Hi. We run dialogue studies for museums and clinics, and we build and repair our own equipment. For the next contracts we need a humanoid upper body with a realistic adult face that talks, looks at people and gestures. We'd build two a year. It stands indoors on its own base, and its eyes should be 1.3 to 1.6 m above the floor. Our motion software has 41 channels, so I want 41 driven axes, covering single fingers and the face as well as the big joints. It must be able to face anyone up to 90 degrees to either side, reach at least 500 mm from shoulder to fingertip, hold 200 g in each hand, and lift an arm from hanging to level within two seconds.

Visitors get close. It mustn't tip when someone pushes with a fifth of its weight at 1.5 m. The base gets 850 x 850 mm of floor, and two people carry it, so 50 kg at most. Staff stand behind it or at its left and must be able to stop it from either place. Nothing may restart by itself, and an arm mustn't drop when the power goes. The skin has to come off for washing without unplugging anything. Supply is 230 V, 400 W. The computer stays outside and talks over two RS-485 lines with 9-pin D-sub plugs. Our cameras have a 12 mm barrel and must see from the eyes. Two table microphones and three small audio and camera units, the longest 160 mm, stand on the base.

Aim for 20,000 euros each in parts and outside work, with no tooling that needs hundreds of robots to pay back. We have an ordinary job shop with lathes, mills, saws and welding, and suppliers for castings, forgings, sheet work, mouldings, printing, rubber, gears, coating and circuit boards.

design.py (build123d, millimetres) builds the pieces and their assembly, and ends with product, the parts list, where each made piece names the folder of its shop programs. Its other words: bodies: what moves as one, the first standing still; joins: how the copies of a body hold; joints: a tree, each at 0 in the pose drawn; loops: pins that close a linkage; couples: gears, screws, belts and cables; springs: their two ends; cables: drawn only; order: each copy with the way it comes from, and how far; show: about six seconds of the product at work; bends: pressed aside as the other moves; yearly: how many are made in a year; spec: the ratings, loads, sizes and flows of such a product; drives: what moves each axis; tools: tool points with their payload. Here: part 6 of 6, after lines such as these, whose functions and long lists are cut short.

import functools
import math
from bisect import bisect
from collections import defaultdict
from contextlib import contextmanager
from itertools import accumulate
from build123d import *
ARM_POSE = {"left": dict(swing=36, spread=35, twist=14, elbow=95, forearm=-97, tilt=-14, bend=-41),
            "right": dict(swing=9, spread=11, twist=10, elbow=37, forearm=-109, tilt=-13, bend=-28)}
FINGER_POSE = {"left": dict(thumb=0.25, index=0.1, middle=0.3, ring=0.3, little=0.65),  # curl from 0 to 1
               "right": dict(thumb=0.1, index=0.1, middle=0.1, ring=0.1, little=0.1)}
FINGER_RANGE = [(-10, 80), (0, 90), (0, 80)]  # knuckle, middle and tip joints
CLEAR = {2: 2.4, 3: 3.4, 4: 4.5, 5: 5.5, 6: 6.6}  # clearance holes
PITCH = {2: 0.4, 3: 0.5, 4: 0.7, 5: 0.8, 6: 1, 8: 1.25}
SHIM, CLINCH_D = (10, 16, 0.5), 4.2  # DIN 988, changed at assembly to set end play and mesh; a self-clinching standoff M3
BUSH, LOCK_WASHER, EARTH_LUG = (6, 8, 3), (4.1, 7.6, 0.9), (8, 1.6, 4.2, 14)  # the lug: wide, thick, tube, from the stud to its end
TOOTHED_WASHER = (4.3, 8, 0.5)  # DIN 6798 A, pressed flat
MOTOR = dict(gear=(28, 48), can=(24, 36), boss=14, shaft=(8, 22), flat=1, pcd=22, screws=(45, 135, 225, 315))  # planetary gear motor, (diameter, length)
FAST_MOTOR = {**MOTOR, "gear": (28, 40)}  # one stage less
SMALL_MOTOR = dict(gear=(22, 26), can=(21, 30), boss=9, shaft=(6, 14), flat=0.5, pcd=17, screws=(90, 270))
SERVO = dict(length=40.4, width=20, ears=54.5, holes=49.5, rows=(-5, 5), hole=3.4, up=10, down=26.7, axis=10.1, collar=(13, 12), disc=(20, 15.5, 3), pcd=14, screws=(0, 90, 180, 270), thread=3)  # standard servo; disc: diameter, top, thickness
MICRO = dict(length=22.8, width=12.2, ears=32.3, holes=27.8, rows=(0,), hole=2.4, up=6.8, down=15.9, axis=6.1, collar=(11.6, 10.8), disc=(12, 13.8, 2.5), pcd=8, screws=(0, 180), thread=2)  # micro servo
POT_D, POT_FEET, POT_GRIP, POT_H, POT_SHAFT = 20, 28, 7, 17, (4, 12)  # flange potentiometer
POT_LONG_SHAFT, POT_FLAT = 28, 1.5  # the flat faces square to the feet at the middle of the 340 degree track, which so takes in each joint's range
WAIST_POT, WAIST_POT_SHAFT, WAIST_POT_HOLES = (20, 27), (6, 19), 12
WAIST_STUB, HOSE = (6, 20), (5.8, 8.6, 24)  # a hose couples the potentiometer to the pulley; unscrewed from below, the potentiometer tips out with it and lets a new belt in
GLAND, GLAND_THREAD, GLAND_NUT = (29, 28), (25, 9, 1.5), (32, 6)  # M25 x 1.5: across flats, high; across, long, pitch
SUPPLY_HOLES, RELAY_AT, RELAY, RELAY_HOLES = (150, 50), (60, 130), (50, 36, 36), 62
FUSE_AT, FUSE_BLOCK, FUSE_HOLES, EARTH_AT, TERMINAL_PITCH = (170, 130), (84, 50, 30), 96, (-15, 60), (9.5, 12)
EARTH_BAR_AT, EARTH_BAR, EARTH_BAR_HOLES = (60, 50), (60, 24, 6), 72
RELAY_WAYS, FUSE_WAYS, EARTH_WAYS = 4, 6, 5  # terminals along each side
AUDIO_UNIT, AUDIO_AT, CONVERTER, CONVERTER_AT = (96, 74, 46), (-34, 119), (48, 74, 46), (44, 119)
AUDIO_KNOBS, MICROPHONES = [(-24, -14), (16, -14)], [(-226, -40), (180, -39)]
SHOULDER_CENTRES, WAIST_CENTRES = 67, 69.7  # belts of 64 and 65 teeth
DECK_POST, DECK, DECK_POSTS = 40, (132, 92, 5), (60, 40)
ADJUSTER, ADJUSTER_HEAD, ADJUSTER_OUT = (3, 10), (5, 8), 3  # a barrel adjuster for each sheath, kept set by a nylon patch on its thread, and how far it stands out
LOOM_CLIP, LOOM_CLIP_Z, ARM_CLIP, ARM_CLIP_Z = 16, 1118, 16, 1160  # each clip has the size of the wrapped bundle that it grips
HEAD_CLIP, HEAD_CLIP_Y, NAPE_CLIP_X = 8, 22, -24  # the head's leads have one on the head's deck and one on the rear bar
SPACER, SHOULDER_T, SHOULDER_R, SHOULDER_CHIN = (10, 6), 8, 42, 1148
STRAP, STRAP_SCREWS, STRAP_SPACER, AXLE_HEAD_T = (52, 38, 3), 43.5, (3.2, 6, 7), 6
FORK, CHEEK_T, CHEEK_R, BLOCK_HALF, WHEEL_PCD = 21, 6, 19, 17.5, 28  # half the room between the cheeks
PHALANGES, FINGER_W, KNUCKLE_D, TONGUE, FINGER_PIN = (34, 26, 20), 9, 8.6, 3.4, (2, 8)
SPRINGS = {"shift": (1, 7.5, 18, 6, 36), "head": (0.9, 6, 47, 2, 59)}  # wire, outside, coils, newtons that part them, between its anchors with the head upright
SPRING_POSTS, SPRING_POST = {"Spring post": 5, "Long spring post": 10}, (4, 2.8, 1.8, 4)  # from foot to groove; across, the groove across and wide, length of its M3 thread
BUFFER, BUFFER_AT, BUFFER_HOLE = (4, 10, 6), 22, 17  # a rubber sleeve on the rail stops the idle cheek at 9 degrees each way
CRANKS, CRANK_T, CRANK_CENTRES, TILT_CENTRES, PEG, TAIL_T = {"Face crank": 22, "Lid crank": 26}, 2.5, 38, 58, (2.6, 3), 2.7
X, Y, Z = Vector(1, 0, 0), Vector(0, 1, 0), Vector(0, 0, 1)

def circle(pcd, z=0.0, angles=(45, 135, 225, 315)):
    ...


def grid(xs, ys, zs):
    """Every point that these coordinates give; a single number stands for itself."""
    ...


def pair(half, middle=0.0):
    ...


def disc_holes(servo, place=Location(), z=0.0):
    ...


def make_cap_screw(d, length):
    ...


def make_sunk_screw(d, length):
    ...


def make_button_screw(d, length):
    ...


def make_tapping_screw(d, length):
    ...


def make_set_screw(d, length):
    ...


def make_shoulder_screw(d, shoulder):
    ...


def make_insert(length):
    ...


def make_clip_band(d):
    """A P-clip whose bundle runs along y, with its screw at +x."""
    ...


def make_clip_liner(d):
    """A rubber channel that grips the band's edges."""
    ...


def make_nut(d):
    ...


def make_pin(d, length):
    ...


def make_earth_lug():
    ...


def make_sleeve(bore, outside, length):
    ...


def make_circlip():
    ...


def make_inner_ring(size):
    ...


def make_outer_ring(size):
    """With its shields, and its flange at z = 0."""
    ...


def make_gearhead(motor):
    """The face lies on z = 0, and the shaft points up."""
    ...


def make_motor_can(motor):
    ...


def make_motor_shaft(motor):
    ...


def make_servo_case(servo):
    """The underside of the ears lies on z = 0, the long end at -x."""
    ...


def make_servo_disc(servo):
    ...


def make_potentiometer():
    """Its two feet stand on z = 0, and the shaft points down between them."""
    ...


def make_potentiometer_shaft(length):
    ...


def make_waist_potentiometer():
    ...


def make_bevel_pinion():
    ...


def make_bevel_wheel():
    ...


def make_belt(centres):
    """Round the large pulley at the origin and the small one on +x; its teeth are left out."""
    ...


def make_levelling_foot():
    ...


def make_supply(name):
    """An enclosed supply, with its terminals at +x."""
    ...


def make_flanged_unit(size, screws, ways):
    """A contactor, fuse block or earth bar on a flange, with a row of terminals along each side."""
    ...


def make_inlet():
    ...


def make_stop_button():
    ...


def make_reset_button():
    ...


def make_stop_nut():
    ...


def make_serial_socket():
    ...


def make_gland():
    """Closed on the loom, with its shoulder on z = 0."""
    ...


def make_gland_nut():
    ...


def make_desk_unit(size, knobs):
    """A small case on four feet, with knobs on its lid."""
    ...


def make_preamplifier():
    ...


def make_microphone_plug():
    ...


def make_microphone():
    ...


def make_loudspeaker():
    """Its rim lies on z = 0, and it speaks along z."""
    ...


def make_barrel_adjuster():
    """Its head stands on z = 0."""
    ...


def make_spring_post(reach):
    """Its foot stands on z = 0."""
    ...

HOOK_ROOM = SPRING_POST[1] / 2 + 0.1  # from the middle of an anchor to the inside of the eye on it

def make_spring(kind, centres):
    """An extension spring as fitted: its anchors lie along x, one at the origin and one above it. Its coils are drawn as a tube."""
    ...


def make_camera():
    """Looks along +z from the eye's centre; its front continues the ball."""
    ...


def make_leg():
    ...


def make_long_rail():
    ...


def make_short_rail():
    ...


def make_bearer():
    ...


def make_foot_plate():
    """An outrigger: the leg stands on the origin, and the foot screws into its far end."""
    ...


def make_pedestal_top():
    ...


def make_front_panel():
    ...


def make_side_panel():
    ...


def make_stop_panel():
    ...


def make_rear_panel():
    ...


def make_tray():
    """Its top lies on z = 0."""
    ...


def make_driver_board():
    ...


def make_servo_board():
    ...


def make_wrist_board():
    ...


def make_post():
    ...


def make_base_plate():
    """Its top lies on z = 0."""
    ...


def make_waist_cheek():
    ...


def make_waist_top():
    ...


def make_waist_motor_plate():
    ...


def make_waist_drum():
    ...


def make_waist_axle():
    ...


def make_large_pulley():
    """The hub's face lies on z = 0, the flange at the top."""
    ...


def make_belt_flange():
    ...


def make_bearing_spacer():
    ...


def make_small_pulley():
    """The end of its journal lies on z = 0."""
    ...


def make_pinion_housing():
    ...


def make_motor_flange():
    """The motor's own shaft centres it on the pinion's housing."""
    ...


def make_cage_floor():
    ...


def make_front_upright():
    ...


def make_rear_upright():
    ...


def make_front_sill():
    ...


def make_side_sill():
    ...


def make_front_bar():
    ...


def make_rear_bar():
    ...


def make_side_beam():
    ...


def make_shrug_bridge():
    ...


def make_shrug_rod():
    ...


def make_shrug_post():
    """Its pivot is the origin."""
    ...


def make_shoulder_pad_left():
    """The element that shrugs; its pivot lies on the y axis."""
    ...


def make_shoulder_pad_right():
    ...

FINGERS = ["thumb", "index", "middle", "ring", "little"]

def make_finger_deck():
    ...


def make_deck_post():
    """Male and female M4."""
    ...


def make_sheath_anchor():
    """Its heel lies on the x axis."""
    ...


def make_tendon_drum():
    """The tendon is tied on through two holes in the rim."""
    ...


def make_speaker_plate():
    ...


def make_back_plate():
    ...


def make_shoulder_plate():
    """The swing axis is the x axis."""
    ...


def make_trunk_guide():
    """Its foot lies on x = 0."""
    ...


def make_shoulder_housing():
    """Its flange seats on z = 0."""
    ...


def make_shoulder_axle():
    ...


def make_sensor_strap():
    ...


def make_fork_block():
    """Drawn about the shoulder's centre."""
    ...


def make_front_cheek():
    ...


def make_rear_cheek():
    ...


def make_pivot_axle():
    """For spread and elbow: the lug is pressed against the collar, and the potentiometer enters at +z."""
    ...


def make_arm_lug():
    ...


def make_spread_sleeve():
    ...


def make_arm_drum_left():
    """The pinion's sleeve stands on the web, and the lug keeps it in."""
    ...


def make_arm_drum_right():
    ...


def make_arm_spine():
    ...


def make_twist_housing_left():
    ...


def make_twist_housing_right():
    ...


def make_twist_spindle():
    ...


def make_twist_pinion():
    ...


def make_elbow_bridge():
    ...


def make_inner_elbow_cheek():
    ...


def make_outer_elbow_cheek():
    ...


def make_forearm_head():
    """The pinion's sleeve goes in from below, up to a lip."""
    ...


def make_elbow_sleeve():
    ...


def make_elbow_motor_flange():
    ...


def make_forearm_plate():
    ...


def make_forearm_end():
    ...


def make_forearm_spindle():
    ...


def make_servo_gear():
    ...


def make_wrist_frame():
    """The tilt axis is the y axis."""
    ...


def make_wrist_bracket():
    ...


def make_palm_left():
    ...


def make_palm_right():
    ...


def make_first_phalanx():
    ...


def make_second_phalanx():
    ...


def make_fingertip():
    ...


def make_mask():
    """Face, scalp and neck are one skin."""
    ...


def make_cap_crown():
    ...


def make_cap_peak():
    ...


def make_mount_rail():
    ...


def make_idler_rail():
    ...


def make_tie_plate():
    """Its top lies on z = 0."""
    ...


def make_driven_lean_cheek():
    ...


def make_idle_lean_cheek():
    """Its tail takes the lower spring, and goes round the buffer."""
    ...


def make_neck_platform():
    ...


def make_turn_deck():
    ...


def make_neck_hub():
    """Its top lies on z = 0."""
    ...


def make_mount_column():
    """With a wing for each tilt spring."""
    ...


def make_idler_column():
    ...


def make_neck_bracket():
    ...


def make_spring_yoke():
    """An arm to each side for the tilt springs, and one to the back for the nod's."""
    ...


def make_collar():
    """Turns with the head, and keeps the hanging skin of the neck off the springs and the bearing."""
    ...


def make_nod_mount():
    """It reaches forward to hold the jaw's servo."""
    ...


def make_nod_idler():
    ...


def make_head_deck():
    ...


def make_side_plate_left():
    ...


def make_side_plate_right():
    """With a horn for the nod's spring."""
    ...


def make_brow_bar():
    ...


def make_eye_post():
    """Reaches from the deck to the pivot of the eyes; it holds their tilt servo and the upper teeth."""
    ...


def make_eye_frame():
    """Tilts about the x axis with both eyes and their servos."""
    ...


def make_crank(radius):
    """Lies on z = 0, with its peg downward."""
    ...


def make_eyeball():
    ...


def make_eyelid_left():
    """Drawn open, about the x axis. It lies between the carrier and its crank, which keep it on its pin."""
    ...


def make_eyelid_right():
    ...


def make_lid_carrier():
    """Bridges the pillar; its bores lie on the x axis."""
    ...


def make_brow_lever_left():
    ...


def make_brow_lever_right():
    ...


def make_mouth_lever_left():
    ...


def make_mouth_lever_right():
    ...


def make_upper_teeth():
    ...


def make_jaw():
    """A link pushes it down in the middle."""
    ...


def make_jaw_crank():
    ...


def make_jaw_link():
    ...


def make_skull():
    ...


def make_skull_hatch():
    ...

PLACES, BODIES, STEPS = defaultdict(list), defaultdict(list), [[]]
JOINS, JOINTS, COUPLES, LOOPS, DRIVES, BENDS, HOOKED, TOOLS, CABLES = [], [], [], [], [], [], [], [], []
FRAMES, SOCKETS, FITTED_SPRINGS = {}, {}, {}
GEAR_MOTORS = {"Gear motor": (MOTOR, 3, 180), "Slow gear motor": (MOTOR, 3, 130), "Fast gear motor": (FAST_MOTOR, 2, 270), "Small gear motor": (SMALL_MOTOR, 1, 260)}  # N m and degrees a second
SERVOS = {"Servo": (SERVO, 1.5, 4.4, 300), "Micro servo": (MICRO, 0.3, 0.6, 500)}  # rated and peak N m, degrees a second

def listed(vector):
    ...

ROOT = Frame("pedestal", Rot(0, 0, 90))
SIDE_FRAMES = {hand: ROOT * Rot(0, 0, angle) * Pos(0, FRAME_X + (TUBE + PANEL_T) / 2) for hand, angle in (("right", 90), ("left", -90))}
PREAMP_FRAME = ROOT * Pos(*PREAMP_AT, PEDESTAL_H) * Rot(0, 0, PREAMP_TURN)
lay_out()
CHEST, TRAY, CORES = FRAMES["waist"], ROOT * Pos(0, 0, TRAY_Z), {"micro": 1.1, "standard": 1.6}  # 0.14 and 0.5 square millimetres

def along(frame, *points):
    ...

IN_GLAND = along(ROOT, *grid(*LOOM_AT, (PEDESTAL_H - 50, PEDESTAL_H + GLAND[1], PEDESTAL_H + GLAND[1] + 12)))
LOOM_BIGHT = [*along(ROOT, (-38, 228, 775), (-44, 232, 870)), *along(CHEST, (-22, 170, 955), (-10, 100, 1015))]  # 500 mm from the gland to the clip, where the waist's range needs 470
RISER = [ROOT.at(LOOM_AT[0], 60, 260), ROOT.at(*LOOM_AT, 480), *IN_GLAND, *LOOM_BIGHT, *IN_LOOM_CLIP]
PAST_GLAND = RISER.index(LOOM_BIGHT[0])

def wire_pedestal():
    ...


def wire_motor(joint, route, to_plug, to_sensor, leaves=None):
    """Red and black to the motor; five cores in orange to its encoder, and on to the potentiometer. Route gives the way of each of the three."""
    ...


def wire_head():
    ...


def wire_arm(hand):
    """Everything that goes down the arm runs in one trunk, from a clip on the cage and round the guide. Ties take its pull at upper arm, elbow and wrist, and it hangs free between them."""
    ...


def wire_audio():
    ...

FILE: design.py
# Supply: 230 V comes through the fused, switched inlet to both supplies. Earth goes to a bar, and from a screw of its own there to the tray, each supply, the frame and each panel.
# 24 V, 14.6 A: through a 2 A fuse to the cameras' hub and the loudspeaker, and through both stop buttons to the stop relay's coil. The reset button closes the relay, and its own contact holds it:
#   releasing a stop button, or the mains coming back, starts nothing. Its two poles cut both drive rails.
#   Behind it lies a 7.5 A fuse for each of three driver boards. Each has three bridges, a clamp for what the motors feed back, and 5 V for its logic, encoders and potentiometers:
#   board 1: left swing and spread (1.5 A), left twist (0.7 A); board 2: the same on the right; board 3: both elbows (1.5 A), waist (1.06 A).
#   Without power a relay at each bridge shorts its motor, so that a raised arm sinks at some 5 degrees a second. The neck's servos go limp, and its springs hold the head up.
# 7.5 V, 40 A: behind the stop relay, a 30 A fuse and 4 square millimetres for each of two servo boards, which start their servos one by one.
#   Each has a resettable fuse for every channel: four 10 A plugs for standard servos (4.5 A at stall; the plug is crimped on), and twelve of 2.54 pitch for micro servos (1.2 A).
#   One serves neck, face and thumbs, the other shrugs, forearms, wrists and the other fingers.
# Two RS-485 lines run from the rear sockets, one to the head's servo board and one to all other boards.
# The cameras end at the hub and the microphones at the preamplifier. The outside computer, which feeds the audio units, and its leads are left out
# Nothing has a fan. Belts and gears run open.
wire_pedestal()
wire_head()
wire_arm("left")
wire_arm("right")
wire_motor("waist", lambda k: [], along(ROOT, (-20, 150, 770)), along(ROOT, (-12, 98, 757), (-16, 72, 732), (-12, 50, 757), (-22, 58, 812), (-8, 34, 826)), leaves=PAST_GLAND)
wire_audio()


def copies(name, piece):
    return [place * piece for place in PLACES[name]]


if __name__ == "__main__":
    assembly = Compound(children=[
        *copies("Pedestal top", make_pedestal_top()),  # Pedestal top
        *copies("Leg", make_leg()),  # Leg
        *copies("Foot plate", make_foot_plate()),  # Foot plate
        *copies("Long rail", make_long_rail()),  # Long rail
        *copies("Short rail", make_short_rail()),  # Short rail
        *copies("Bearer", make_bearer()),  # Bearer
        *copies("Earth lug", make_earth_lug()),  # Earth lug
        *copies("Lock washer", make_sleeve(*LOCK_WASHER)),  # Lock washer
        *copies("Toothed washer", make_sleeve(*TOOTHED_WASHER)),  # Toothed washer
        *copies("Levelling foot", make_levelling_foot()),  # Levelling foot
        *copies("Cable gland", make_gland()),  # Cable gland
        *copies("Gland nut", make_gland_nut()),  # Gland nut
        *copies("Front panel", make_front_panel()),  # Front panel
        *copies("Tray", make_tray()),  # Tray

        *copies("Motor supply", make_supply("Motor supply")),  # Motor supply
        *copies("Servo supply", make_supply("Servo supply")),  # Servo supply
        *copies("Stop relay", make_flanged_unit(RELAY, RELAY_HOLES, RELAY_WAYS)),  # Stop relay
        *copies("Fuse block", make_flanged_unit(FUSE_BLOCK, FUSE_HOLES, FUSE_WAYS)),  # Fuse block
        *copies("Earth bar", make_flanged_unit(EARTH_BAR, EARTH_BAR_HOLES, EARTH_WAYS)),  # Earth bar
        *copies("Driver board", make_driver_board()),  # Driver board
        *copies("Post", make_post()),  # Post
        *copies("Base plate", make_base_plate()),  # Base plate
        *copies("Waist cheek", make_waist_cheek()),  # Waist cheek
        *copies("Waist potentiometer", make_waist_potentiometer()),  # Waist potentiometer
        *copies("Waist potentiometer shaft", make_pin(*WAIST_POT_SHAFT)),  # Waist potentiometer shaft
        *copies("Coupling hose", make_sleeve(*HOSE)),  # Coupling hose
        *copies("Waist motor plate", make_waist_motor_plate()),  # Waist motor plate
        *copies("Waist top", make_waist_top()),  # Waist top
        *copies("Waist drum", make_waist_drum()),  # Waist drum
        *copies("Bearing 6005 outer", make_outer_ring("6005")),  # Bearing 6005 outer
        *copies("Bearing 6005 inner", make_inner_ring("6005")),  # Bearing 6005 inner
        *copies("Waist axle", make_waist_axle()),  # Waist axle
        *copies("Bearing spacer", make_bearing_spacer()),  # Bearing spacer
        *copies("Large pulley", make_large_pulley()),  # Large pulley
        *copies("Belt flange", make_belt_flange()),  # Belt flange
        *copies("Slow gear motor head", make_gearhead(MOTOR)),  # Slow gear motor head
        *copies("Slow gear motor can", make_motor_can(MOTOR)),  # Slow gear motor can
        *copies("Slow gear motor shaft", make_motor_shaft(MOTOR)),  # Slow gear motor shaft
        *copies("Small pulley", make_small_pulley()),  # Small pulley
        *copies("Pinion housing", make_pinion_housing()),  # Pinion housing
        *copies("Bearing 6802 outer", make_outer_ring("6802")),  # Bearing 6802 outer
        *copies("Bearing 6802 inner", make_inner_ring("6802")),  # Bearing 6802 inner
        *copies("Motor flange", make_motor_flange()),  # Motor flange
        *copies("Waist belt", make_belt(WAIST_CENTRES)),  # Waist belt
        *copies("Cage floor", make_cage_floor()),  # Cage floor
        *copies("Front upright", make_front_upright()),  # Front upright
        *copies("Rear upright", make_rear_upright()),  # Rear upright
        *copies("Side sill", make_side_sill()),  # Side sill
        *copies("Front sill", make_front_sill()),  # Front sill
        *copies("Front bar", make_front_bar()),  # Front bar
        *copies("Rear bar", make_rear_bar()),  # Rear bar
        *copies("Side beam", make_side_beam()),  # Side beam
        *copies("Deck post", make_deck_post()),  # Deck post
        *copies("Finger deck", make_finger_deck()),  # Finger deck
        *copies("Micro servo case", make_servo_case(MICRO)),  # Micro servo case
        *copies("Micro servo disc", make_servo_disc(MICRO)),  # Micro servo disc
        *copies("Tendon drum", make_tendon_drum()),  # Tendon drum
        *copies("Sheath anchor", make_sheath_anchor()),  # Sheath anchor
        *copies("Barrel adjuster", make_barrel_adjuster()),  # Barrel adjuster
        *copies("Mount rail", make_mount_rail()),  # Mount rail
        *copies("Servo case", make_servo_case(SERVO)),  # Servo case
        *copies("Servo disc", make_servo_disc(SERVO)),  # Servo disc
        *copies("Tie plate", make_tie_plate()),  # Tie plate
        *copies("Idler rail", make_idler_rail()),  # Idler rail
        *copies("Driven lean cheek", make_driven_lean_cheek()),  # Driven lean cheek
        *copies("Idle lean cheek", make_idle_lean_cheek()),  # Idle lean cheek
        *copies("Bush", make_sleeve(*BUSH)),  # Bush
        *copies("Neck platform", make_neck_platform()),  # Neck platform
        *copies("Turn deck", make_turn_deck()),  # Turn deck
        *copies("Bearing F6805 outer", make_outer_ring("F6805")),  # Bearing F6805 outer
        *copies("Bearing F6805 inner", make_inner_ring("F6805")),  # Bearing F6805 inner
        *copies("Neck hub", make_neck_hub()),  # Neck hub
        *copies("Mount column", make_mount_column()),  # Mount column
        *copies("Idler column", make_idler_column()),  # Idler column
        *copies("Collar", make_collar()),  # Collar
        *copies("Neck bracket", make_neck_bracket()),  # Neck bracket
        *copies("Spring yoke", make_spring_yoke()),  # Spring yoke
        *copies("Buffer", make_sleeve(*BUFFER)),  # Buffer
        *copies("Long spring post", make_spring_post(SPRING_POSTS["Long spring post"])),  # Long spring post
        *copies("Spring post", make_spring_post(SPRING_POSTS["Spring post"])),  # Spring post
        *copies("Shift spring", make_spring(*FITTED_SPRINGS["Shift spring"])),  # Shift spring
        *copies("Tilt spring left", make_spring(*FITTED_SPRINGS["Tilt spring left"])),  # Tilt spring left
        *copies("Tilt spring right", make_spring(*FITTED_SPRINGS["Tilt spring right"])),  # Tilt spring right
        *copies("Nod spring", make_spring(*FITTED_SPRINGS["Nod spring"])),  # Nod spring
        *copies("Shrug bridge", make_shrug_bridge()),  # Shrug bridge
        *copies("Shrug post", make_shrug_post()),  # Shrug post
        *copies("Shrug rod", make_shrug_rod()),  # Shrug rod
        *copies("Shoulder pad left", make_shoulder_pad_left()),  # Shoulder pad left
        *copies("Shoulder pad right", make_shoulder_pad_right()),  # Shoulder pad right
        *copies("Back plate", make_back_plate()),  # Back plate
        *copies("Clip 8 band", make_clip_band(HEAD_CLIP)),  # Clip 8 band
        *copies("Clip 8 liner", make_clip_liner(HEAD_CLIP)),  # Clip 8 liner
        *copies("Servo board", make_servo_board()),  # Servo board
        *copies("Speaker plate", make_speaker_plate()),  # Speaker plate
        *copies("Loudspeaker", make_loudspeaker()),  # Loudspeaker
        *copies("Spacer", make_sleeve(CLEAR[5], *SPACER)),  # Spacer
        *copies("Shoulder plate", make_shoulder_plate()),  # Shoulder plate
        *copies("Shoulder housing", make_shoulder_housing()),  # Shoulder housing
        *copies("Bearing 6805 outer", make_outer_ring("6805")),  # Bearing 6805 outer
        *copies("Bearing 6805 inner", make_inner_ring("6805")),  # Bearing 6805 inner
        *copies("Shoulder axle", make_shoulder_axle()),  # Shoulder axle
        *copies("Sensor strap", make_sensor_strap()),  # Sensor strap
        *copies("Strap spacer", make_sleeve(*STRAP_SPACER)),  # Strap spacer
        *copies("Potentiometer", make_potentiometer()),  # Potentiometer
        *copies("Potentiometer shaft", make_potentiometer_shaft(POT_SHAFT[1])),  # Potentiometer shaft
        *copies("Long potentiometer shaft", make_potentiometer_shaft(POT_LONG_SHAFT)),  # Long potentiometer shaft
        *copies("Fork block", make_fork_block()),  # Fork block
        *copies("Gear motor head", make_gearhead(MOTOR)),  # Gear motor head
        *copies("Gear motor can", make_motor_can(MOTOR)),  # Gear motor can
        *copies("Gear motor shaft", make_motor_shaft(MOTOR)),  # Gear motor shaft
        *copies("Shoulder belt", make_belt(SHOULDER_CENTRES)),  # Shoulder belt
        *copies("Trunk guide", make_trunk_guide()),  # Trunk guide
        *copies("Clip 16 band", make_clip_band(ARM_CLIP)),  # Clip 16 band
        *copies("Clip 16 liner", make_clip_liner(ARM_CLIP)),  # Clip 16 liner
        *copies("Rear cheek", make_rear_cheek()),  # Rear cheek
        *copies("Bearing F6800 outer", make_outer_ring("F6800")),  # Bearing F6800 outer
        *copies("Bearing F6800 inner", make_inner_ring("F6800")),  # Bearing F6800 inner
        *copies("Spread wheel", make_bevel_wheel()),  # Spread wheel
        *copies("Arm drum left", make_arm_drum_left()),  # Arm drum left
        *copies("Arm spine", make_arm_spine()),  # Arm spine
        *copies("Bevel pinion", make_bevel_pinion()),  # Bevel pinion
        *copies("Spread sleeve", make_spread_sleeve()),  # Spread sleeve
        *copies("Bearing 6902 outer", make_outer_ring("6902")),  # Bearing 6902 outer
        *copies("Bearing 6902 inner", make_inner_ring("6902")),  # Bearing 6902 inner
        *copies("Arm lug", make_arm_lug()),  # Arm lug
        *copies("Pivot axle", make_pivot_axle()),  # Pivot axle
        *copies("Shim", make_sleeve(*SHIM)),  # Shim
        *copies("Twist housing left", make_twist_housing_left()),  # Twist housing left
        *copies("Small gear motor head", make_gearhead(SMALL_MOTOR)),  # Small gear motor head
        *copies("Small gear motor can", make_motor_can(SMALL_MOTOR)),  # Small gear motor can
        *copies("Small gear motor shaft", make_motor_shaft(SMALL_MOTOR)),  # Small gear motor shaft
        *copies("Twist spindle", make_twist_spindle()),  # Twist spindle
        *copies("Circlip", make_circlip()),  # Circlip
        *copies("Twist pinion", make_twist_pinion()),  # Twist pinion
        *copies("Elbow bridge", make_elbow_bridge()),  # Elbow bridge
        *copies("Front cheek", make_front_cheek()),  # Front cheek
        *copies("Outer elbow cheek", make_outer_elbow_cheek()),  # Outer elbow cheek
        *copies("Elbow wheel", make_bevel_wheel()),  # Elbow wheel
        *copies("Forearm head", make_forearm_head()),  # Forearm head
        *copies("Elbow sleeve", make_elbow_sleeve()),  # Elbow sleeve
        *copies("Elbow motor flange", make_elbow_motor_flange()),  # Elbow motor flange
        *copies("Fast gear motor head", make_gearhead(FAST_MOTOR)),  # Fast gear motor head
        *copies("Fast gear motor can", make_motor_can(FAST_MOTOR)),  # Fast gear motor can
        *copies("Fast gear motor shaft", make_motor_shaft(FAST_MOTOR)),  # Fast gear motor shaft
        *copies("Forearm end", make_forearm_end()),  # Forearm end
        *copies("Forearm spindle", make_forearm_spindle()),  # Forearm spindle
        *copies("Servo gear", make_servo_gear()),  # Servo gear
        *copies("Forearm plate", make_forearm_plate()),  # Forearm plate
        *copies("Inner elbow cheek", make_inner_elbow_cheek()),  # Inner elbow cheek
        *copies("Wrist frame", make_wrist_frame()),  # Wrist frame
        *copies("Wrist bracket", make_wrist_bracket()),  # Wrist bracket
        *copies("Wrist board", make_wrist_board()),  # Wrist board
        *copies("Palm left", make_palm_left()),  # Palm left
        *copies("First phalanx", make_first_phalanx()),  # First phalanx
        *copies("Finger pin", make_pin(*FINGER_PIN)),  # Finger pin
        *copies("Second phalanx", make_second_phalanx()),  # Second phalanx
        *copies("Fingertip", make_fingertip()),  # Fingertip
        *copies("Arm drum right", make_arm_drum_right()),  # Arm drum right
        *copies("Twist housing right", make_twist_housing_right()),  # Twist housing right
        *copies("Palm right", make_palm_right()),  # Palm right
        *copies("Head deck", make_head_deck()),  # Head deck
        *copies("Nod mount", make_nod_mount()),  # Nod mount
        *copies("Nod idler", make_nod_idler()),  # Nod idler
        *copies("Eye post", make_eye_post()),  # Eye post
        *copies("Eye frame", make_eye_frame()),  # Eye frame
        *copies("Face crank", make_crank(CRANKS["Face crank"])),  # Face crank
        *copies("Lid crank", make_crank(CRANKS["Lid crank"])),  # Lid crank
        *copies("Eyeball", make_eyeball()),  # Eyeball
        *copies("Camera", make_camera()),  # Camera
        *copies("Lid carrier", make_lid_carrier()),  # Lid carrier
        *copies("Eyelid left", make_eyelid_left()),  # Eyelid left
        *copies("Eyelid right", make_eyelid_right()),  # Eyelid right
        *copies("Upper teeth", make_upper_teeth()),  # Upper teeth
        *copies("Side plate left", make_side_plate_left()),  # Side plate left
        *copies("Brow lever left", make_brow_lever_left()),  # Brow lever left
        *copies("Mouth lever left", make_mouth_lever_left()),  # Mouth lever left
        *copies("Side plate right", make_side_plate_right()),  # Side plate right
        *copies("Brow lever right", make_brow_lever_right()),  # Brow lever right
        *copies("Mouth lever right", make_mouth_lever_right()),  # Mouth lever right
        *copies("Brow bar", make_brow_bar()),  # Brow bar
        *copies("Jaw", make_jaw()),  # Jaw
        *copies("Jaw crank", make_jaw_crank()),  # Jaw crank
        *copies("Jaw link", make_jaw_link()),  # Jaw link
        *copies("Skull", make_skull()),  # Skull
        *copies("Skull hatch", make_skull_hatch()),  # Skull hatch
        *copies("Mask", make_mask()),  # Mask
        *copies("Cap crown", make_cap_crown()),  # Cap crown
        *copies("Cap peak", make_cap_peak()),  # Cap peak
        *copies("Rear panel", make_rear_panel()),  # Rear panel
        *copies("Mains inlet", make_inlet()),  # Mains inlet
        *copies("Stop button", make_stop_button()),  # Stop button
        *copies("Reset button", make_reset_button()),  # Reset button
        *copies("Stop button nut", make_stop_nut()),  # Stop button nut
        *copies("Serial socket", make_serial_socket()),  # Serial socket
        *copies("Side panel", make_side_panel()),  # Side panel
        *copies("Stop panel", make_stop_panel()),  # Stop panel
        *copies("Preamplifier", make_preamplifier()),  # Preamplifier
        *copies("Microphone plug", make_microphone_plug()),  # Microphone plug
        *copies("Audio unit", make_desk_unit(AUDIO_UNIT, AUDIO_KNOBS)),  # Audio unit
        *copies("Converter", make_desk_unit(CONVERTER, [(0, 0)])),  # Converter
        *copies("Microphone", make_microphone()),  # Microphone
        *copies("Button screw M3x4", make_button_screw(3, 4)),  # Button screw M3x4
        *copies("Button screw M3x6", make_button_screw(3, 6)),  # Button screw M3x6
        *copies("Button screw M3x8", make_button_screw(3, 8)),  # Button screw M3x8
        *copies("Button screw M3x10", make_button_screw(3, 10)),  # Button screw M3x10
        *copies("Button screw M3x12", make_button_screw(3, 12)),  # Button screw M3x12
        *copies("Button screw M4x10", make_button_screw(4, 10)),  # Button screw M4x10
        *copies("Cap screw M2x4", make_cap_screw(2, 4)),  # Cap screw M2x4
        *copies("Cap screw M2x5", make_cap_screw(2, 5)),  # Cap screw M2x5
        *copies("Cap screw M2x6", make_cap_screw(2, 6)),  # Cap screw M2x6
        *copies("Cap screw M2x8", make_cap_screw(2, 8)),  # Cap screw M2x8
        *copies("Cap screw M3x6", make_cap_screw(3, 6)),  # Cap screw M3x6
        *copies("Cap screw M3x8", make_cap_screw(3, 8)),  # Cap screw M3x8
        *copies("Cap screw M3x10", make_cap_screw(3, 10)),  # Cap screw M3x10
        *copies("Cap screw M3x12", make_cap_screw(3, 12)),  # Cap screw M3x12
        *copies("Cap screw M3x16", make_cap_screw(3, 16)),  # Cap screw M3x16
        *copies("Cap screw M3x20", make_cap_screw(3, 20)),  # Cap screw M3x20
        *copies("Cap screw M4x6", make_cap_screw(4, 6)),  # Cap screw M4x6
        *copies("Cap screw M4x8", make_cap_screw(4, 8)),  # Cap screw M4x8
        *copies("Cap screw M4x10", make_cap_screw(4, 10)),  # Cap screw M4x10
        *copies("Cap screw M4x12", make_cap_screw(4, 12)),  # Cap screw M4x12
        *copies("Cap screw M4x16", make_cap_screw(4, 16)),  # Cap screw M4x16
        *copies("Cap screw M4x20", make_cap_screw(4, 20)),  # Cap screw M4x20
        *copies("Cap screw M4x25", make_cap_screw(4, 25)),  # Cap screw M4x25
        *copies("Cap screw M4x45", make_cap_screw(4, 45)),  # Cap screw M4x45
        *copies("Cap screw M5x8", make_cap_screw(5, 8)),  # Cap screw M5x8
        *copies("Cap screw M5x10", make_cap_screw(5, 10)),  # Cap screw M5x10
        *copies("Cap screw M5x16", make_cap_screw(5, 16)),  # Cap screw M5x16
        *copies("Cap screw M5x20", make_cap_screw(5, 20)),  # Cap screw M5x20
        *copies("Cap screw M5x35", make_cap_screw(5, 35)),  # Cap screw M5x35
        *copies("Cap screw M6x25", make_cap_screw(6, 25)),  # Cap screw M6x25
        *copies("Dowel 2x20", make_pin(2, 20)),  # Dowel 2x20
        *copies("Dowel 3x10", make_pin(3, 10)),  # Dowel 3x10
        *copies("Dowel 3x12", make_pin(3, 12)),  # Dowel 3x12
        *copies("Dowel 4x18", make_pin(4, 18)),  # Dowel 4x18
        *copies("Dowel 4x24", make_pin(4, 24)),  # Dowel 4x24
        *copies("Dowel 6x20", make_pin(6, 20)),  # Dowel 6x20
        *copies("Insert M3x3", make_insert(3)),  # Insert M3x3
        *copies("Insert M3x4", make_insert(4)),  # Insert M3x4
        *copies("Nut M2", make_nut(2)),  # Nut M2
        *copies("Nut M3", make_nut(3)),  # Nut M3
        *copies("Nut M4", make_nut(4)),  # Nut M4
        *copies("Nut M5", make_nut(5)),  # Nut M5
        *copies("Set screw M3x3", make_set_screw(3, 3)),  # Set screw M3x3
        *copies("Set screw M3x4", make_set_screw(3, 4)),  # Set screw M3x4
        *copies("Set screw M3x12", make_set_screw(3, 12)),  # Set screw M3x12
        *copies("Shoulder screw 4x3", make_shoulder_screw(4, 3)),  # Shoulder screw 4x3
        *copies("Shoulder screw 4x7", make_shoulder_screw(4, 7)),  # Shoulder screw 4x7
        *copies("Shoulder screw 6x6", make_shoulder_screw(6, 6)),  # Shoulder screw 6x6
        *copies("Shoulder screw 6x20", make_shoulder_screw(6, 20)),  # Shoulder screw 6x20
        *copies("Standoff M3x10", make_sleeve(3, CLINCH_D, 10)),  # Standoff M3x10
        *copies("Sunk screw M3x8", make_sunk_screw(3, 8)),  # Sunk screw M3x8
        *copies("Sunk screw M3x10", make_sunk_screw(3, 10)),  # Sunk screw M3x10
        *copies("Sunk screw M3x12", make_sunk_screw(3, 12)),  # Sunk screw M3x12
        *copies("Sunk screw M3x16", make_sunk_screw(3, 16)),  # Sunk screw M3x16
        *copies("Sunk screw M3x20", make_sunk_screw(3, 20)),  # Sunk screw M3x20
        *copies("Sunk screw M4x25", make_sunk_screw(4, 25)),  # Sunk screw M4x25
        *copies("Sunk screw M4x35", make_sunk_screw(4, 35)),  # Sunk screw M4x35
        *copies("Sunk screw M5x20", make_sunk_screw(5, 20)),  # Sunk screw M5x20
        *copies("Sunk screw M6x25", make_sunk_screw(6, 25)),  # Sunk screw M6x25
        *copies("Tapping screw 2.2x8", make_tapping_screw(2.2, 8)),  # Tapping screw 2.2x8
        *copies("Tapping screw 2.9x13", make_tapping_screw(2.9, 13)),  # Tapping screw 2.9x13
        *copies("Tapping screw 2.9x19", make_tapping_screw(2.9, 19)),  # Tapping screw 2.9x19
        *copies("Tapping screw 4.2x9.5", make_tapping_screw(4.2, 9.5)),  # Tapping screw 4.2x9.5
        *copies("Thin nut M8", make_nut(8)),  # Thin nut M8
    ])

# ======== Product
ALUMINIUM, SHEET_ALUMINIUM, TUBE_STEEL, SHEET_STEEL, SHAFT_STEEL, BRASS = "aluminium 6061-T6", "aluminium 5052-H32", "mild steel S235", "steel DC01", "stainless steel 303", "brass C360"
STRONG_ALUMINIUM = "aluminium 7075-T6"  # bears the hoop stress round a pressed axle
GEAR_STEEL = "case-hardening steel 16MnCr5"
BRIGHT, ANODISED_GREY, ANODISED_BLACK = "aluminium", "#34363b anodised aluminium", "#17181a anodised aluminium"
DARK, BLACK, SKIN_TONE, CAP_BLUE = "#34363b paint", "#17181a paint", "#e8bf9a plastic", "#6f88b8 plastic"


def made(material, finish, *names):
    return {name: {"folder": name.lower().replace(" ", "_"), "material": material, "finish": finish} for name in names}


def unit(title, material, finish, grams, *threads):
    return {"bought": title, "material": material, "finish": finish, "grams": grams, **({"threads": [t for some in threads for t in some]} if threads else {})}


def tapped(d, depth, way, points, male=False, pitch=None):
    return [{"male": male, "d": d, "pitch": pitch or PITCH[d], "from": listed(Vector(p)), "to": listed(Vector(p) + way * depth)} for p in points]


def stud(d, length, way=-Z, start=(0, 0, 0), pitch=None):
    return tapped(d, length, way, [start], True, pitch)


def fasteners():
    standards = {"Cap screw": "ISO4762", "Sunk screw": "ISO10642", "Button screw": "ISO7380", "Set screw": "ISO4026", "Tapping screw": "TAPPING", "Dowel": "ISO2338", "Nut": "ISO4032", "Thin nut": "ISO4035",
                 "Insert": "INSERT", "Standoff": "STANDOFF"}
    return {name: {"bought": f"{standards[kind]} {size}"} for name in PLACES for kind, _, size in [name.rpartition(" ")] if kind in standards}


def gear_motor_parts(kind, watts, grams, finish):
    size, torque, speed = GEAR_MOTORS[kind]
    title = f"planetary gear motor {size['gear'][0]} mm, steel gears, 24 V {watts} W, {torque} N m at {speed / 6:.0f} rpm, with encoder"
    return {f"{kind} head": unit(title, "steel", finish, grams[0], tapped(3, 6, -Z, circle(size["pcd"], 0, size["screws"]))),
            f"{kind} can": unit(title, "steel", "#55585e paint", grams[1]), f"{kind} shaft": unit(title, "steel", "steel", grams[2])}


def servo_parts(kind, title, grams):
    size = SERVOS[kind][0]
    return {f"{kind} case": unit(title, "ABS", "black plastic", grams[0]),
            f"{kind} disc": unit(title, "aluminium", BRIGHT, grams[1], tapped(size["thread"], size["disc"][2], -Z, disc_holes(size, z=size["disc"][1])))}


def p_clip(d, grams):
    title = f"P-clip {d} mm, band 12 wide, rubber-lined steel, M5"
    return {f"Clip {d} band": unit(title, "zinc steel", "zinc steel", grams[0]), f"Clip {d} liner": {**unit(title, "rubber", "black rubber", grams[1]), "flexible": True}}


def extension_spring(kind, centres):
    wire, outside, coils, initial, _ = SPRINGS[kind]
    free, rate = (coils + 1) * wire + 2 * (outside - 2 * wire), 81500 * wire ** 4 / (8 * (outside - wire) ** 3 * coils)
    title = f"extension spring with two eyes, wire {wire}, {outside} across, {free:.1f} free and {centres + 2 * HOOK_ROOM:.0f} fitted inside its eyes, {rate:.2f} N/mm, initial tension {initial} N"
    return {**unit(title, "spring steel", "steel", round(0.0194 * wire ** 2 * (outside - wire) * (coils + 2), 1)), "flexible": True}


def supply(title):
    return unit(title, "aluminium", BRIGHT, 760, tapped(4, 6, Z, grid(pair(SUPPLY_HOLES[0] / 2), pair(SUPPLY_HOLES[1] / 2), 0)))


POT_TITLE = "flange potentiometer 10k, conductive plastic, shaft 4 with a flat, cut to length"
WHEEL_THREADS = tapped(3, 8, -Z, circle(WHEEL_PCD, FORK))
PIECES = {
    **made(TUBE_STEEL, BLACK, "Leg", "Long rail", "Short rail", "Bearer", "Foot plate", "Pedestal top"),
    **made(SHEET_STEEL, BLACK, "Front panel", "Side panel", "Stop panel", "Rear panel"),
    **made(SHEET_ALUMINIUM, BRIGHT, "Tray", "Back plate", "Speaker plate", "Wrist bracket", "Neck bracket"),
    **made(ALUMINIUM, ANODISED_BLACK, "Post", "Sheath anchor"),
    **made(ALUMINIUM, BRIGHT, "Base plate", "Waist cheek", "Waist top", "Waist motor plate", "Waist drum", "Large pulley",
           "Cage floor", "Front upright", "Rear upright", "Front sill", "Side sill", "Front bar", "Rear bar", "Side beam", "Shrug bridge", "Shrug post", "Finger deck",
           "Shoulder plate", "Shoulder housing", "Sensor strap", "Fork block", "Front cheek", "Rear cheek",
           "Mount rail", "Idler rail", "Tie plate", "Driven lean cheek", "Idle lean cheek", "Neck platform", "Turn deck", "Neck hub", "Mount column", "Idler column",
           "Nod mount", "Nod idler", "Head deck", "Side plate left", "Side plate right", "Brow bar", "Jaw crank", "Belt flange", "Pinion housing", "Spread sleeve", "Elbow sleeve"),
    **made(ALUMINIUM, ANODISED_GREY, "Arm drum left", "Arm drum right", "Arm spine", "Twist housing left", "Twist housing right", "Elbow bridge", "Inner elbow cheek", "Outer elbow cheek", "Forearm plate", "Forearm end",
           "Elbow motor flange"),
    **made(STRONG_ALUMINIUM, BRIGHT, "Arm lug"),
    **made(STRONG_ALUMINIUM, ANODISED_GREY, "Forearm head"),
    **made(SHAFT_STEEL, "stainless steel", "Waist axle", "Shoulder axle", "Pivot axle", "Twist spindle", "Forearm spindle", "Bearing spacer"),
    **made("stainless steel 304", "stainless steel", "Motor flange", "Shrug rod", "Spring yoke"),
    **made(BRASS, "brass", "Small pulley", "Twist pinion", "Servo gear"),
    **made("PA12", "#484a50 plastic", "Shoulder pad left", "Shoulder pad right", "Tendon drum", "Trunk guide", "Wrist frame", "Palm left", "Palm right", "First phalanx", "Second phalanx", "Fingertip",
           "Collar", "Eye post", "Eye frame", "Face crank", "Lid crank", "Lid carrier", "Jaw link", "Brow lever left", "Brow lever right", "Mouth lever left", "Mouth lever right", "Skull", "Skull hatch"),
    **made("PA12", "white plastic", "Eyeball", "Upper teeth", "Jaw"),
    **made("PA12", SKIN_TONE, "Eyelid left", "Eyelid right"),
    **made("silicone", SKIN_TONE, "Mask"),
    **made("FR4", "green plastic", "Driver board"),
    **made("FR4", "#c8922a plastic", "Servo board", "Wrist board"),
    **fasteners(),
    **{f"Bearing {size} {ring}": {"bought": f"BEARING {size}"} for size in ("6005", "6805", "6802", "6902") for ring in ("inner", "outer")},
    **{f"Bearing {size} {ring}": unit(f"flanged ball bearing {size}ZZ", "bearing steel", "steel", grams) for size, both in (("F6805", (9, 15)), ("F6800", (2, 4))) for ring, grams in zip(("inner", "outer"), both)},
    **gear_motor_parts("Gear motor", 20, (150, 90, 12), "#2f6fb5 paint"),
    **gear_motor_parts("Slow gear motor", 20, (150, 90, 12), DARK),
    **gear_motor_parts("Fast gear motor", 20, (125, 90, 12), DARK),
    **gear_motor_parts("Small gear motor", 10, (60, 50, 5), DARK),
    **servo_parts("Servo", "digital standard servo 7.4 V, steel gears, 270 degrees, 4.4 N m and 4.5 A at stall, overload cut-back, with tapped disc", (62, 4)),
    **servo_parts("Micro servo", "digital micro servo 7.4 V, steel gears, 270 degrees, 0.6 N m and 1.2 A at stall, overload cut-back, with tapped disc", (19, 1)),
    "Potentiometer": unit(POT_TITLE, "PBT-GF30", "black plastic", 10),
    "Potentiometer shaft": unit(POT_TITLE, "stainless steel", "steel", 2),
    "Long potentiometer shaft": unit(POT_TITLE, "stainless steel", "steel", 3.6),
    "Waist potentiometer": unit("servo-mount potentiometer 10k", "aluminium", BRIGHT, 25, tapped(3, 8, Z, grid(pair(WAIST_POT_HOLES / 2), 0, 0))),
    "Waist potentiometer shaft": unit("servo-mount potentiometer 10k", "stainless steel", "steel", 4),
    "Coupling hose": unit("rubber hose 5 x 8, 24 long", "rubber EPDM", "#b9bbbd plastic", 1),
    # Both bevel gears are case-hardened and greased: their flanks see 1120 MPa at the rated torque and 1370 at its peak, and bear 1500.
    "Bevel pinion": unit("case-hardened bevel pinion, module 1, 15 teeth, for 1:3, shank 15, bore 8 with a flat", GEAR_STEEL, "steel", 25),
    "Spread wheel": unit("case-hardened bevel gear, module 1, 45 teeth, for 1:3", GEAR_STEEL, "steel", 93, WHEEL_THREADS),
    "Elbow wheel": unit("case-hardened bevel gear, module 1, 45 teeth, for 1:3, yellow passivated", GEAR_STEEL, "brass", 93, WHEEL_THREADS),
    "Shoulder belt": unit("polyurethane timing belt HTD 320-5M-10, steel cords", "TPU", "#d89a2b plastic", 11),
    "Waist belt": unit("polyurethane timing belt HTD 325-5M-10, steel cords", "TPU", "black rubber", 11),
    "Shim": unit("shim ring 10 x 16 x 0.5, steel, DIN 988", "steel", "steel", 0.5),
    **p_clip(ARM_CLIP, (6.8, 1.7)),
    **p_clip(HEAD_CLIP, (4.4, 1)),
    **{name: extension_spring(*fitted) for name, fitted in FITTED_SPRINGS.items()},
    **{name: unit(f"grooved post for an extension spring, M3, groove at {reach}", "stainless steel", "stainless steel", 0.4 + reach / 10, stud(3, SPRING_POST[3])) for name, reach in SPRING_POSTS.items()},
    "Buffer": unit("rubber buffer sleeve 4 x 10 x 6, Shore A 70", "rubber EPDM", "black rubber", 0.5),
    "Finger pin": {"bought": "ISO2338 {}x{}".format(*FINGER_PIN)},
    "Earth lug": unit("bare ring terminal 2.5 mm2, M4", "copper", "tin", 1.2),
    "Lock washer": unit("spring lock washer M4, DIN 127 B", "spring steel", "zinc steel", 0.2),
    "Toothed washer": unit("serrated lock washer M4, DIN 6798 A", "spring steel", "zinc steel", 0.14),
    "Barrel adjuster": unit("Bowden barrel adjuster M3 x 10, for a sheath of 2.5", "brass", "brass", 1.4, stud(*ADJUSTER)),
    "Strap spacer": unit("aluminium spacer 6 x 3.2 x 7", "aluminium", BRIGHT, 0.4),
    "Circlip": unit("external circlip DIN 471 10 x 1", "spring steel", "blackened steel", 0.4),
    "Bush": unit("sintered bush 6 x 8 x 3", "sintered bronze", "bronze", 0.5),
    "Spacer": unit("aluminium spacer 10 x 5.5 x 6", "aluminium", BRIGHT, 1),
    "Shoulder screw 4x3": unit("shoulder screw 4 x 3, M3", "steel", "steel", 1, stud(3, 3)),
    "Shoulder screw 4x7": unit("shoulder screw 4 x 7, M3", "steel", "steel", 1.4, stud(3, 3)),
    "Shoulder screw 6x6": unit("shoulder screw 6 x 6, M5", "steel", "steel", 3.8, stud(5, 5)),
    "Shoulder screw 6x20": unit("shoulder screw 6 x 20, M5", "steel", "steel", 6.8, stud(5, 5)),
    "Deck post": unit("male-female hexagon standoff M4 x 40 + 8", "steel", "zinc steel", 13, stud(4, 8), tapped(4, 10, -Z, [(0, 0, DECK_POST)])),
    "Levelling foot": unit("levelling foot 25, M8 x 25", "steel", "zinc steel", 35, stud(8, 25, Z, (0, 0, -5))),
    "Cable gland": unit("divisible cable gland M25 x 1.5, clamps 13 to 18", "PA6", "black plastic", 14, stud(*GLAND_THREAD[:2], pitch=GLAND_THREAD[2])),
    "Gland nut": unit("divisible lock nut M25 x 1.5", "PA6", "black plastic", 3, tapped(GLAND_THREAD[0], GLAND_NUT[1], Z, [(0, 0, 0)], pitch=GLAND_THREAD[2])),
    "Motor supply": supply("enclosed power supply 230 V to 24 V 14.6 A"),
    "Servo supply": supply("enclosed power supply 230 V to 7.5 V 40 A"),
    "Stop relay": unit("flange contactor, 2 poles 40 A and a holding contact, coil 24 V", "PBT-GF30", "black plastic", 90),
    "Fuse block": unit("blade fuse block, 6 ways: 3 x 7.5 A, 2 x 30 A, 2 A", "PBT-GF30", "black plastic", 110),
    "Earth bar": unit("earth bar, 10 screw terminals", "brass", "brass", 70),
    "Mains inlet": unit("snap-in IEC 60320 C14 inlet 230 V with switch and fuse 6.3 A", "PA6", "black plastic", 30),
    "Stop button": unit("emergency stop button 22 mm, latching, 1 NC", "PA6", "red plastic", 55, stud(22, 13, pitch=1)),
    "Reset button": unit("push button 22 mm, momentary, 1 NO", "PA6", "blue plastic", 35, stud(22, 13, pitch=1)),
    "Stop button nut": unit("ring nut M22 x 1", "PA6", "black plastic", 2, tapped(22, 6, Z, [(0, 0, 0)], pitch=1)),
    "Serial socket": unit("D-sub 9 panel socket", "steel", "zinc steel", 8),
    "Preamplifier": unit("microphone preamplifier, 2 channels", "aluminium", "#77797c paint", 450),
    "Microphone plug": unit("XLR cable plug", "zinc", "black plastic", 30),
    "Audio unit": unit("audio interface", "aluminium", "#2a72c8 paint", 300),
    "Converter": unit("camera hub, IEEE 1394", "aluminium", "#a9abad paint", 150),
    "Microphone": unit("boundary microphone", "ABS", "black plastic", 25),
    "Loudspeaker": unit("active loudspeaker 24 V 5 W, with line input", "ABS", "black plastic", 100),
    "Camera": unit("colour camera head 640 x 480, barrel 12 mm", "ABS", "#2a2622 plastic", 2),
    "Cap crown": unit("baseball cap", "fabric", CAP_BLUE, 55),
    "Cap peak": unit("baseball cap", "fabric", "#3c9ad6 plastic", 25),
}


def both(**angles):
    return {f"{hand} {name}": angle for name, angle in angles.items() for hand in ARM_POSE}


def arm(hand, **angles):
    """Moves to these angles, which are counted from the hanging arm."""
    return {f"{hand} {'wrist ' * (name in ('tilt', 'bend'))}{name}": angle - ARM_POSE[hand][name] for name, angle in angles.items()}


def curl(hand, amount, *fingers):
    return {f"{hand} {finger}": round((amount - FINGER_POSE[hand][finger]) * (FINGER_RANGE[0][1] - FINGER_RANGE[0][0])) for finger in fingers}


SHOW = [
    {"waist": -25, "neck turn": -25, "neck shift": 5, "eye tilt": 8, **both(eye=-20, brow=3),
     **arm("right", swing=65, spread=25, twist=0, elbow=25, forearm=-150, tilt=0, bend=0), **curl("right", 0.85, "middle", "ring", "little"), **curl("right", 0.2, "thumb"),
     **curl("left", 0.7, "middle", "ring", "little")},
    {"waist": 10, "neck turn": 20, "neck tilt": 9, "neck nod": 3, "jaw": 8, **both(eye=15, mouth=6), **arm("left", swing=55, spread=60, twist=45, elbow=110, tilt=25, bend=0), **curl("left", 0.05, *FINGERS)},
    {"waist": 0, "neck turn": 0, "neck tilt": 4, "neck nod": -3, "neck shift": 0, "jaw": 0, "eye tilt": -8, **both(shrug=5, lid=70, eye=0, brow=0, mouth=-5),
     **arm("right", swing=20, spread=25, twist=35, elbow=90, forearm=-20, bend=-30), **curl("right", 0.1, *FINGERS),
     **arm("left", swing=20, spread=25, twist=35, elbow=90, forearm=-20, tilt=-20, bend=-30), **curl("left", 0.15, *FINGERS)},
    {drive["joint"]: 0 for drive in DRIVES}]


product = {
    "name": "Humanoid upper body with a lifelike face",
    "yearly": 2,
    "pieces": PIECES,
    "bodies": dict(BODIES),
    "joins": JOINS,
    "joints": JOINTS,
    "loops": LOOPS,
    "couples": COUPLES,
    "bends": BENDS,
    "springs": HOOKED,
    "drives": DRIVES,
    "tools": TOOLS,
    "cables": CABLES,
    "order": STEPS[0],
    "show": [{"move": {drive["joint"]: pose.get(drive["joint"], 0) for drive in DRIVES}, "seconds": 1.5} for pose in accumulate(SHOW, lambda pose, move: {**pose, **move})],
    "spec": {"grams": 44000, "volts": 230, "watts": 400},
}
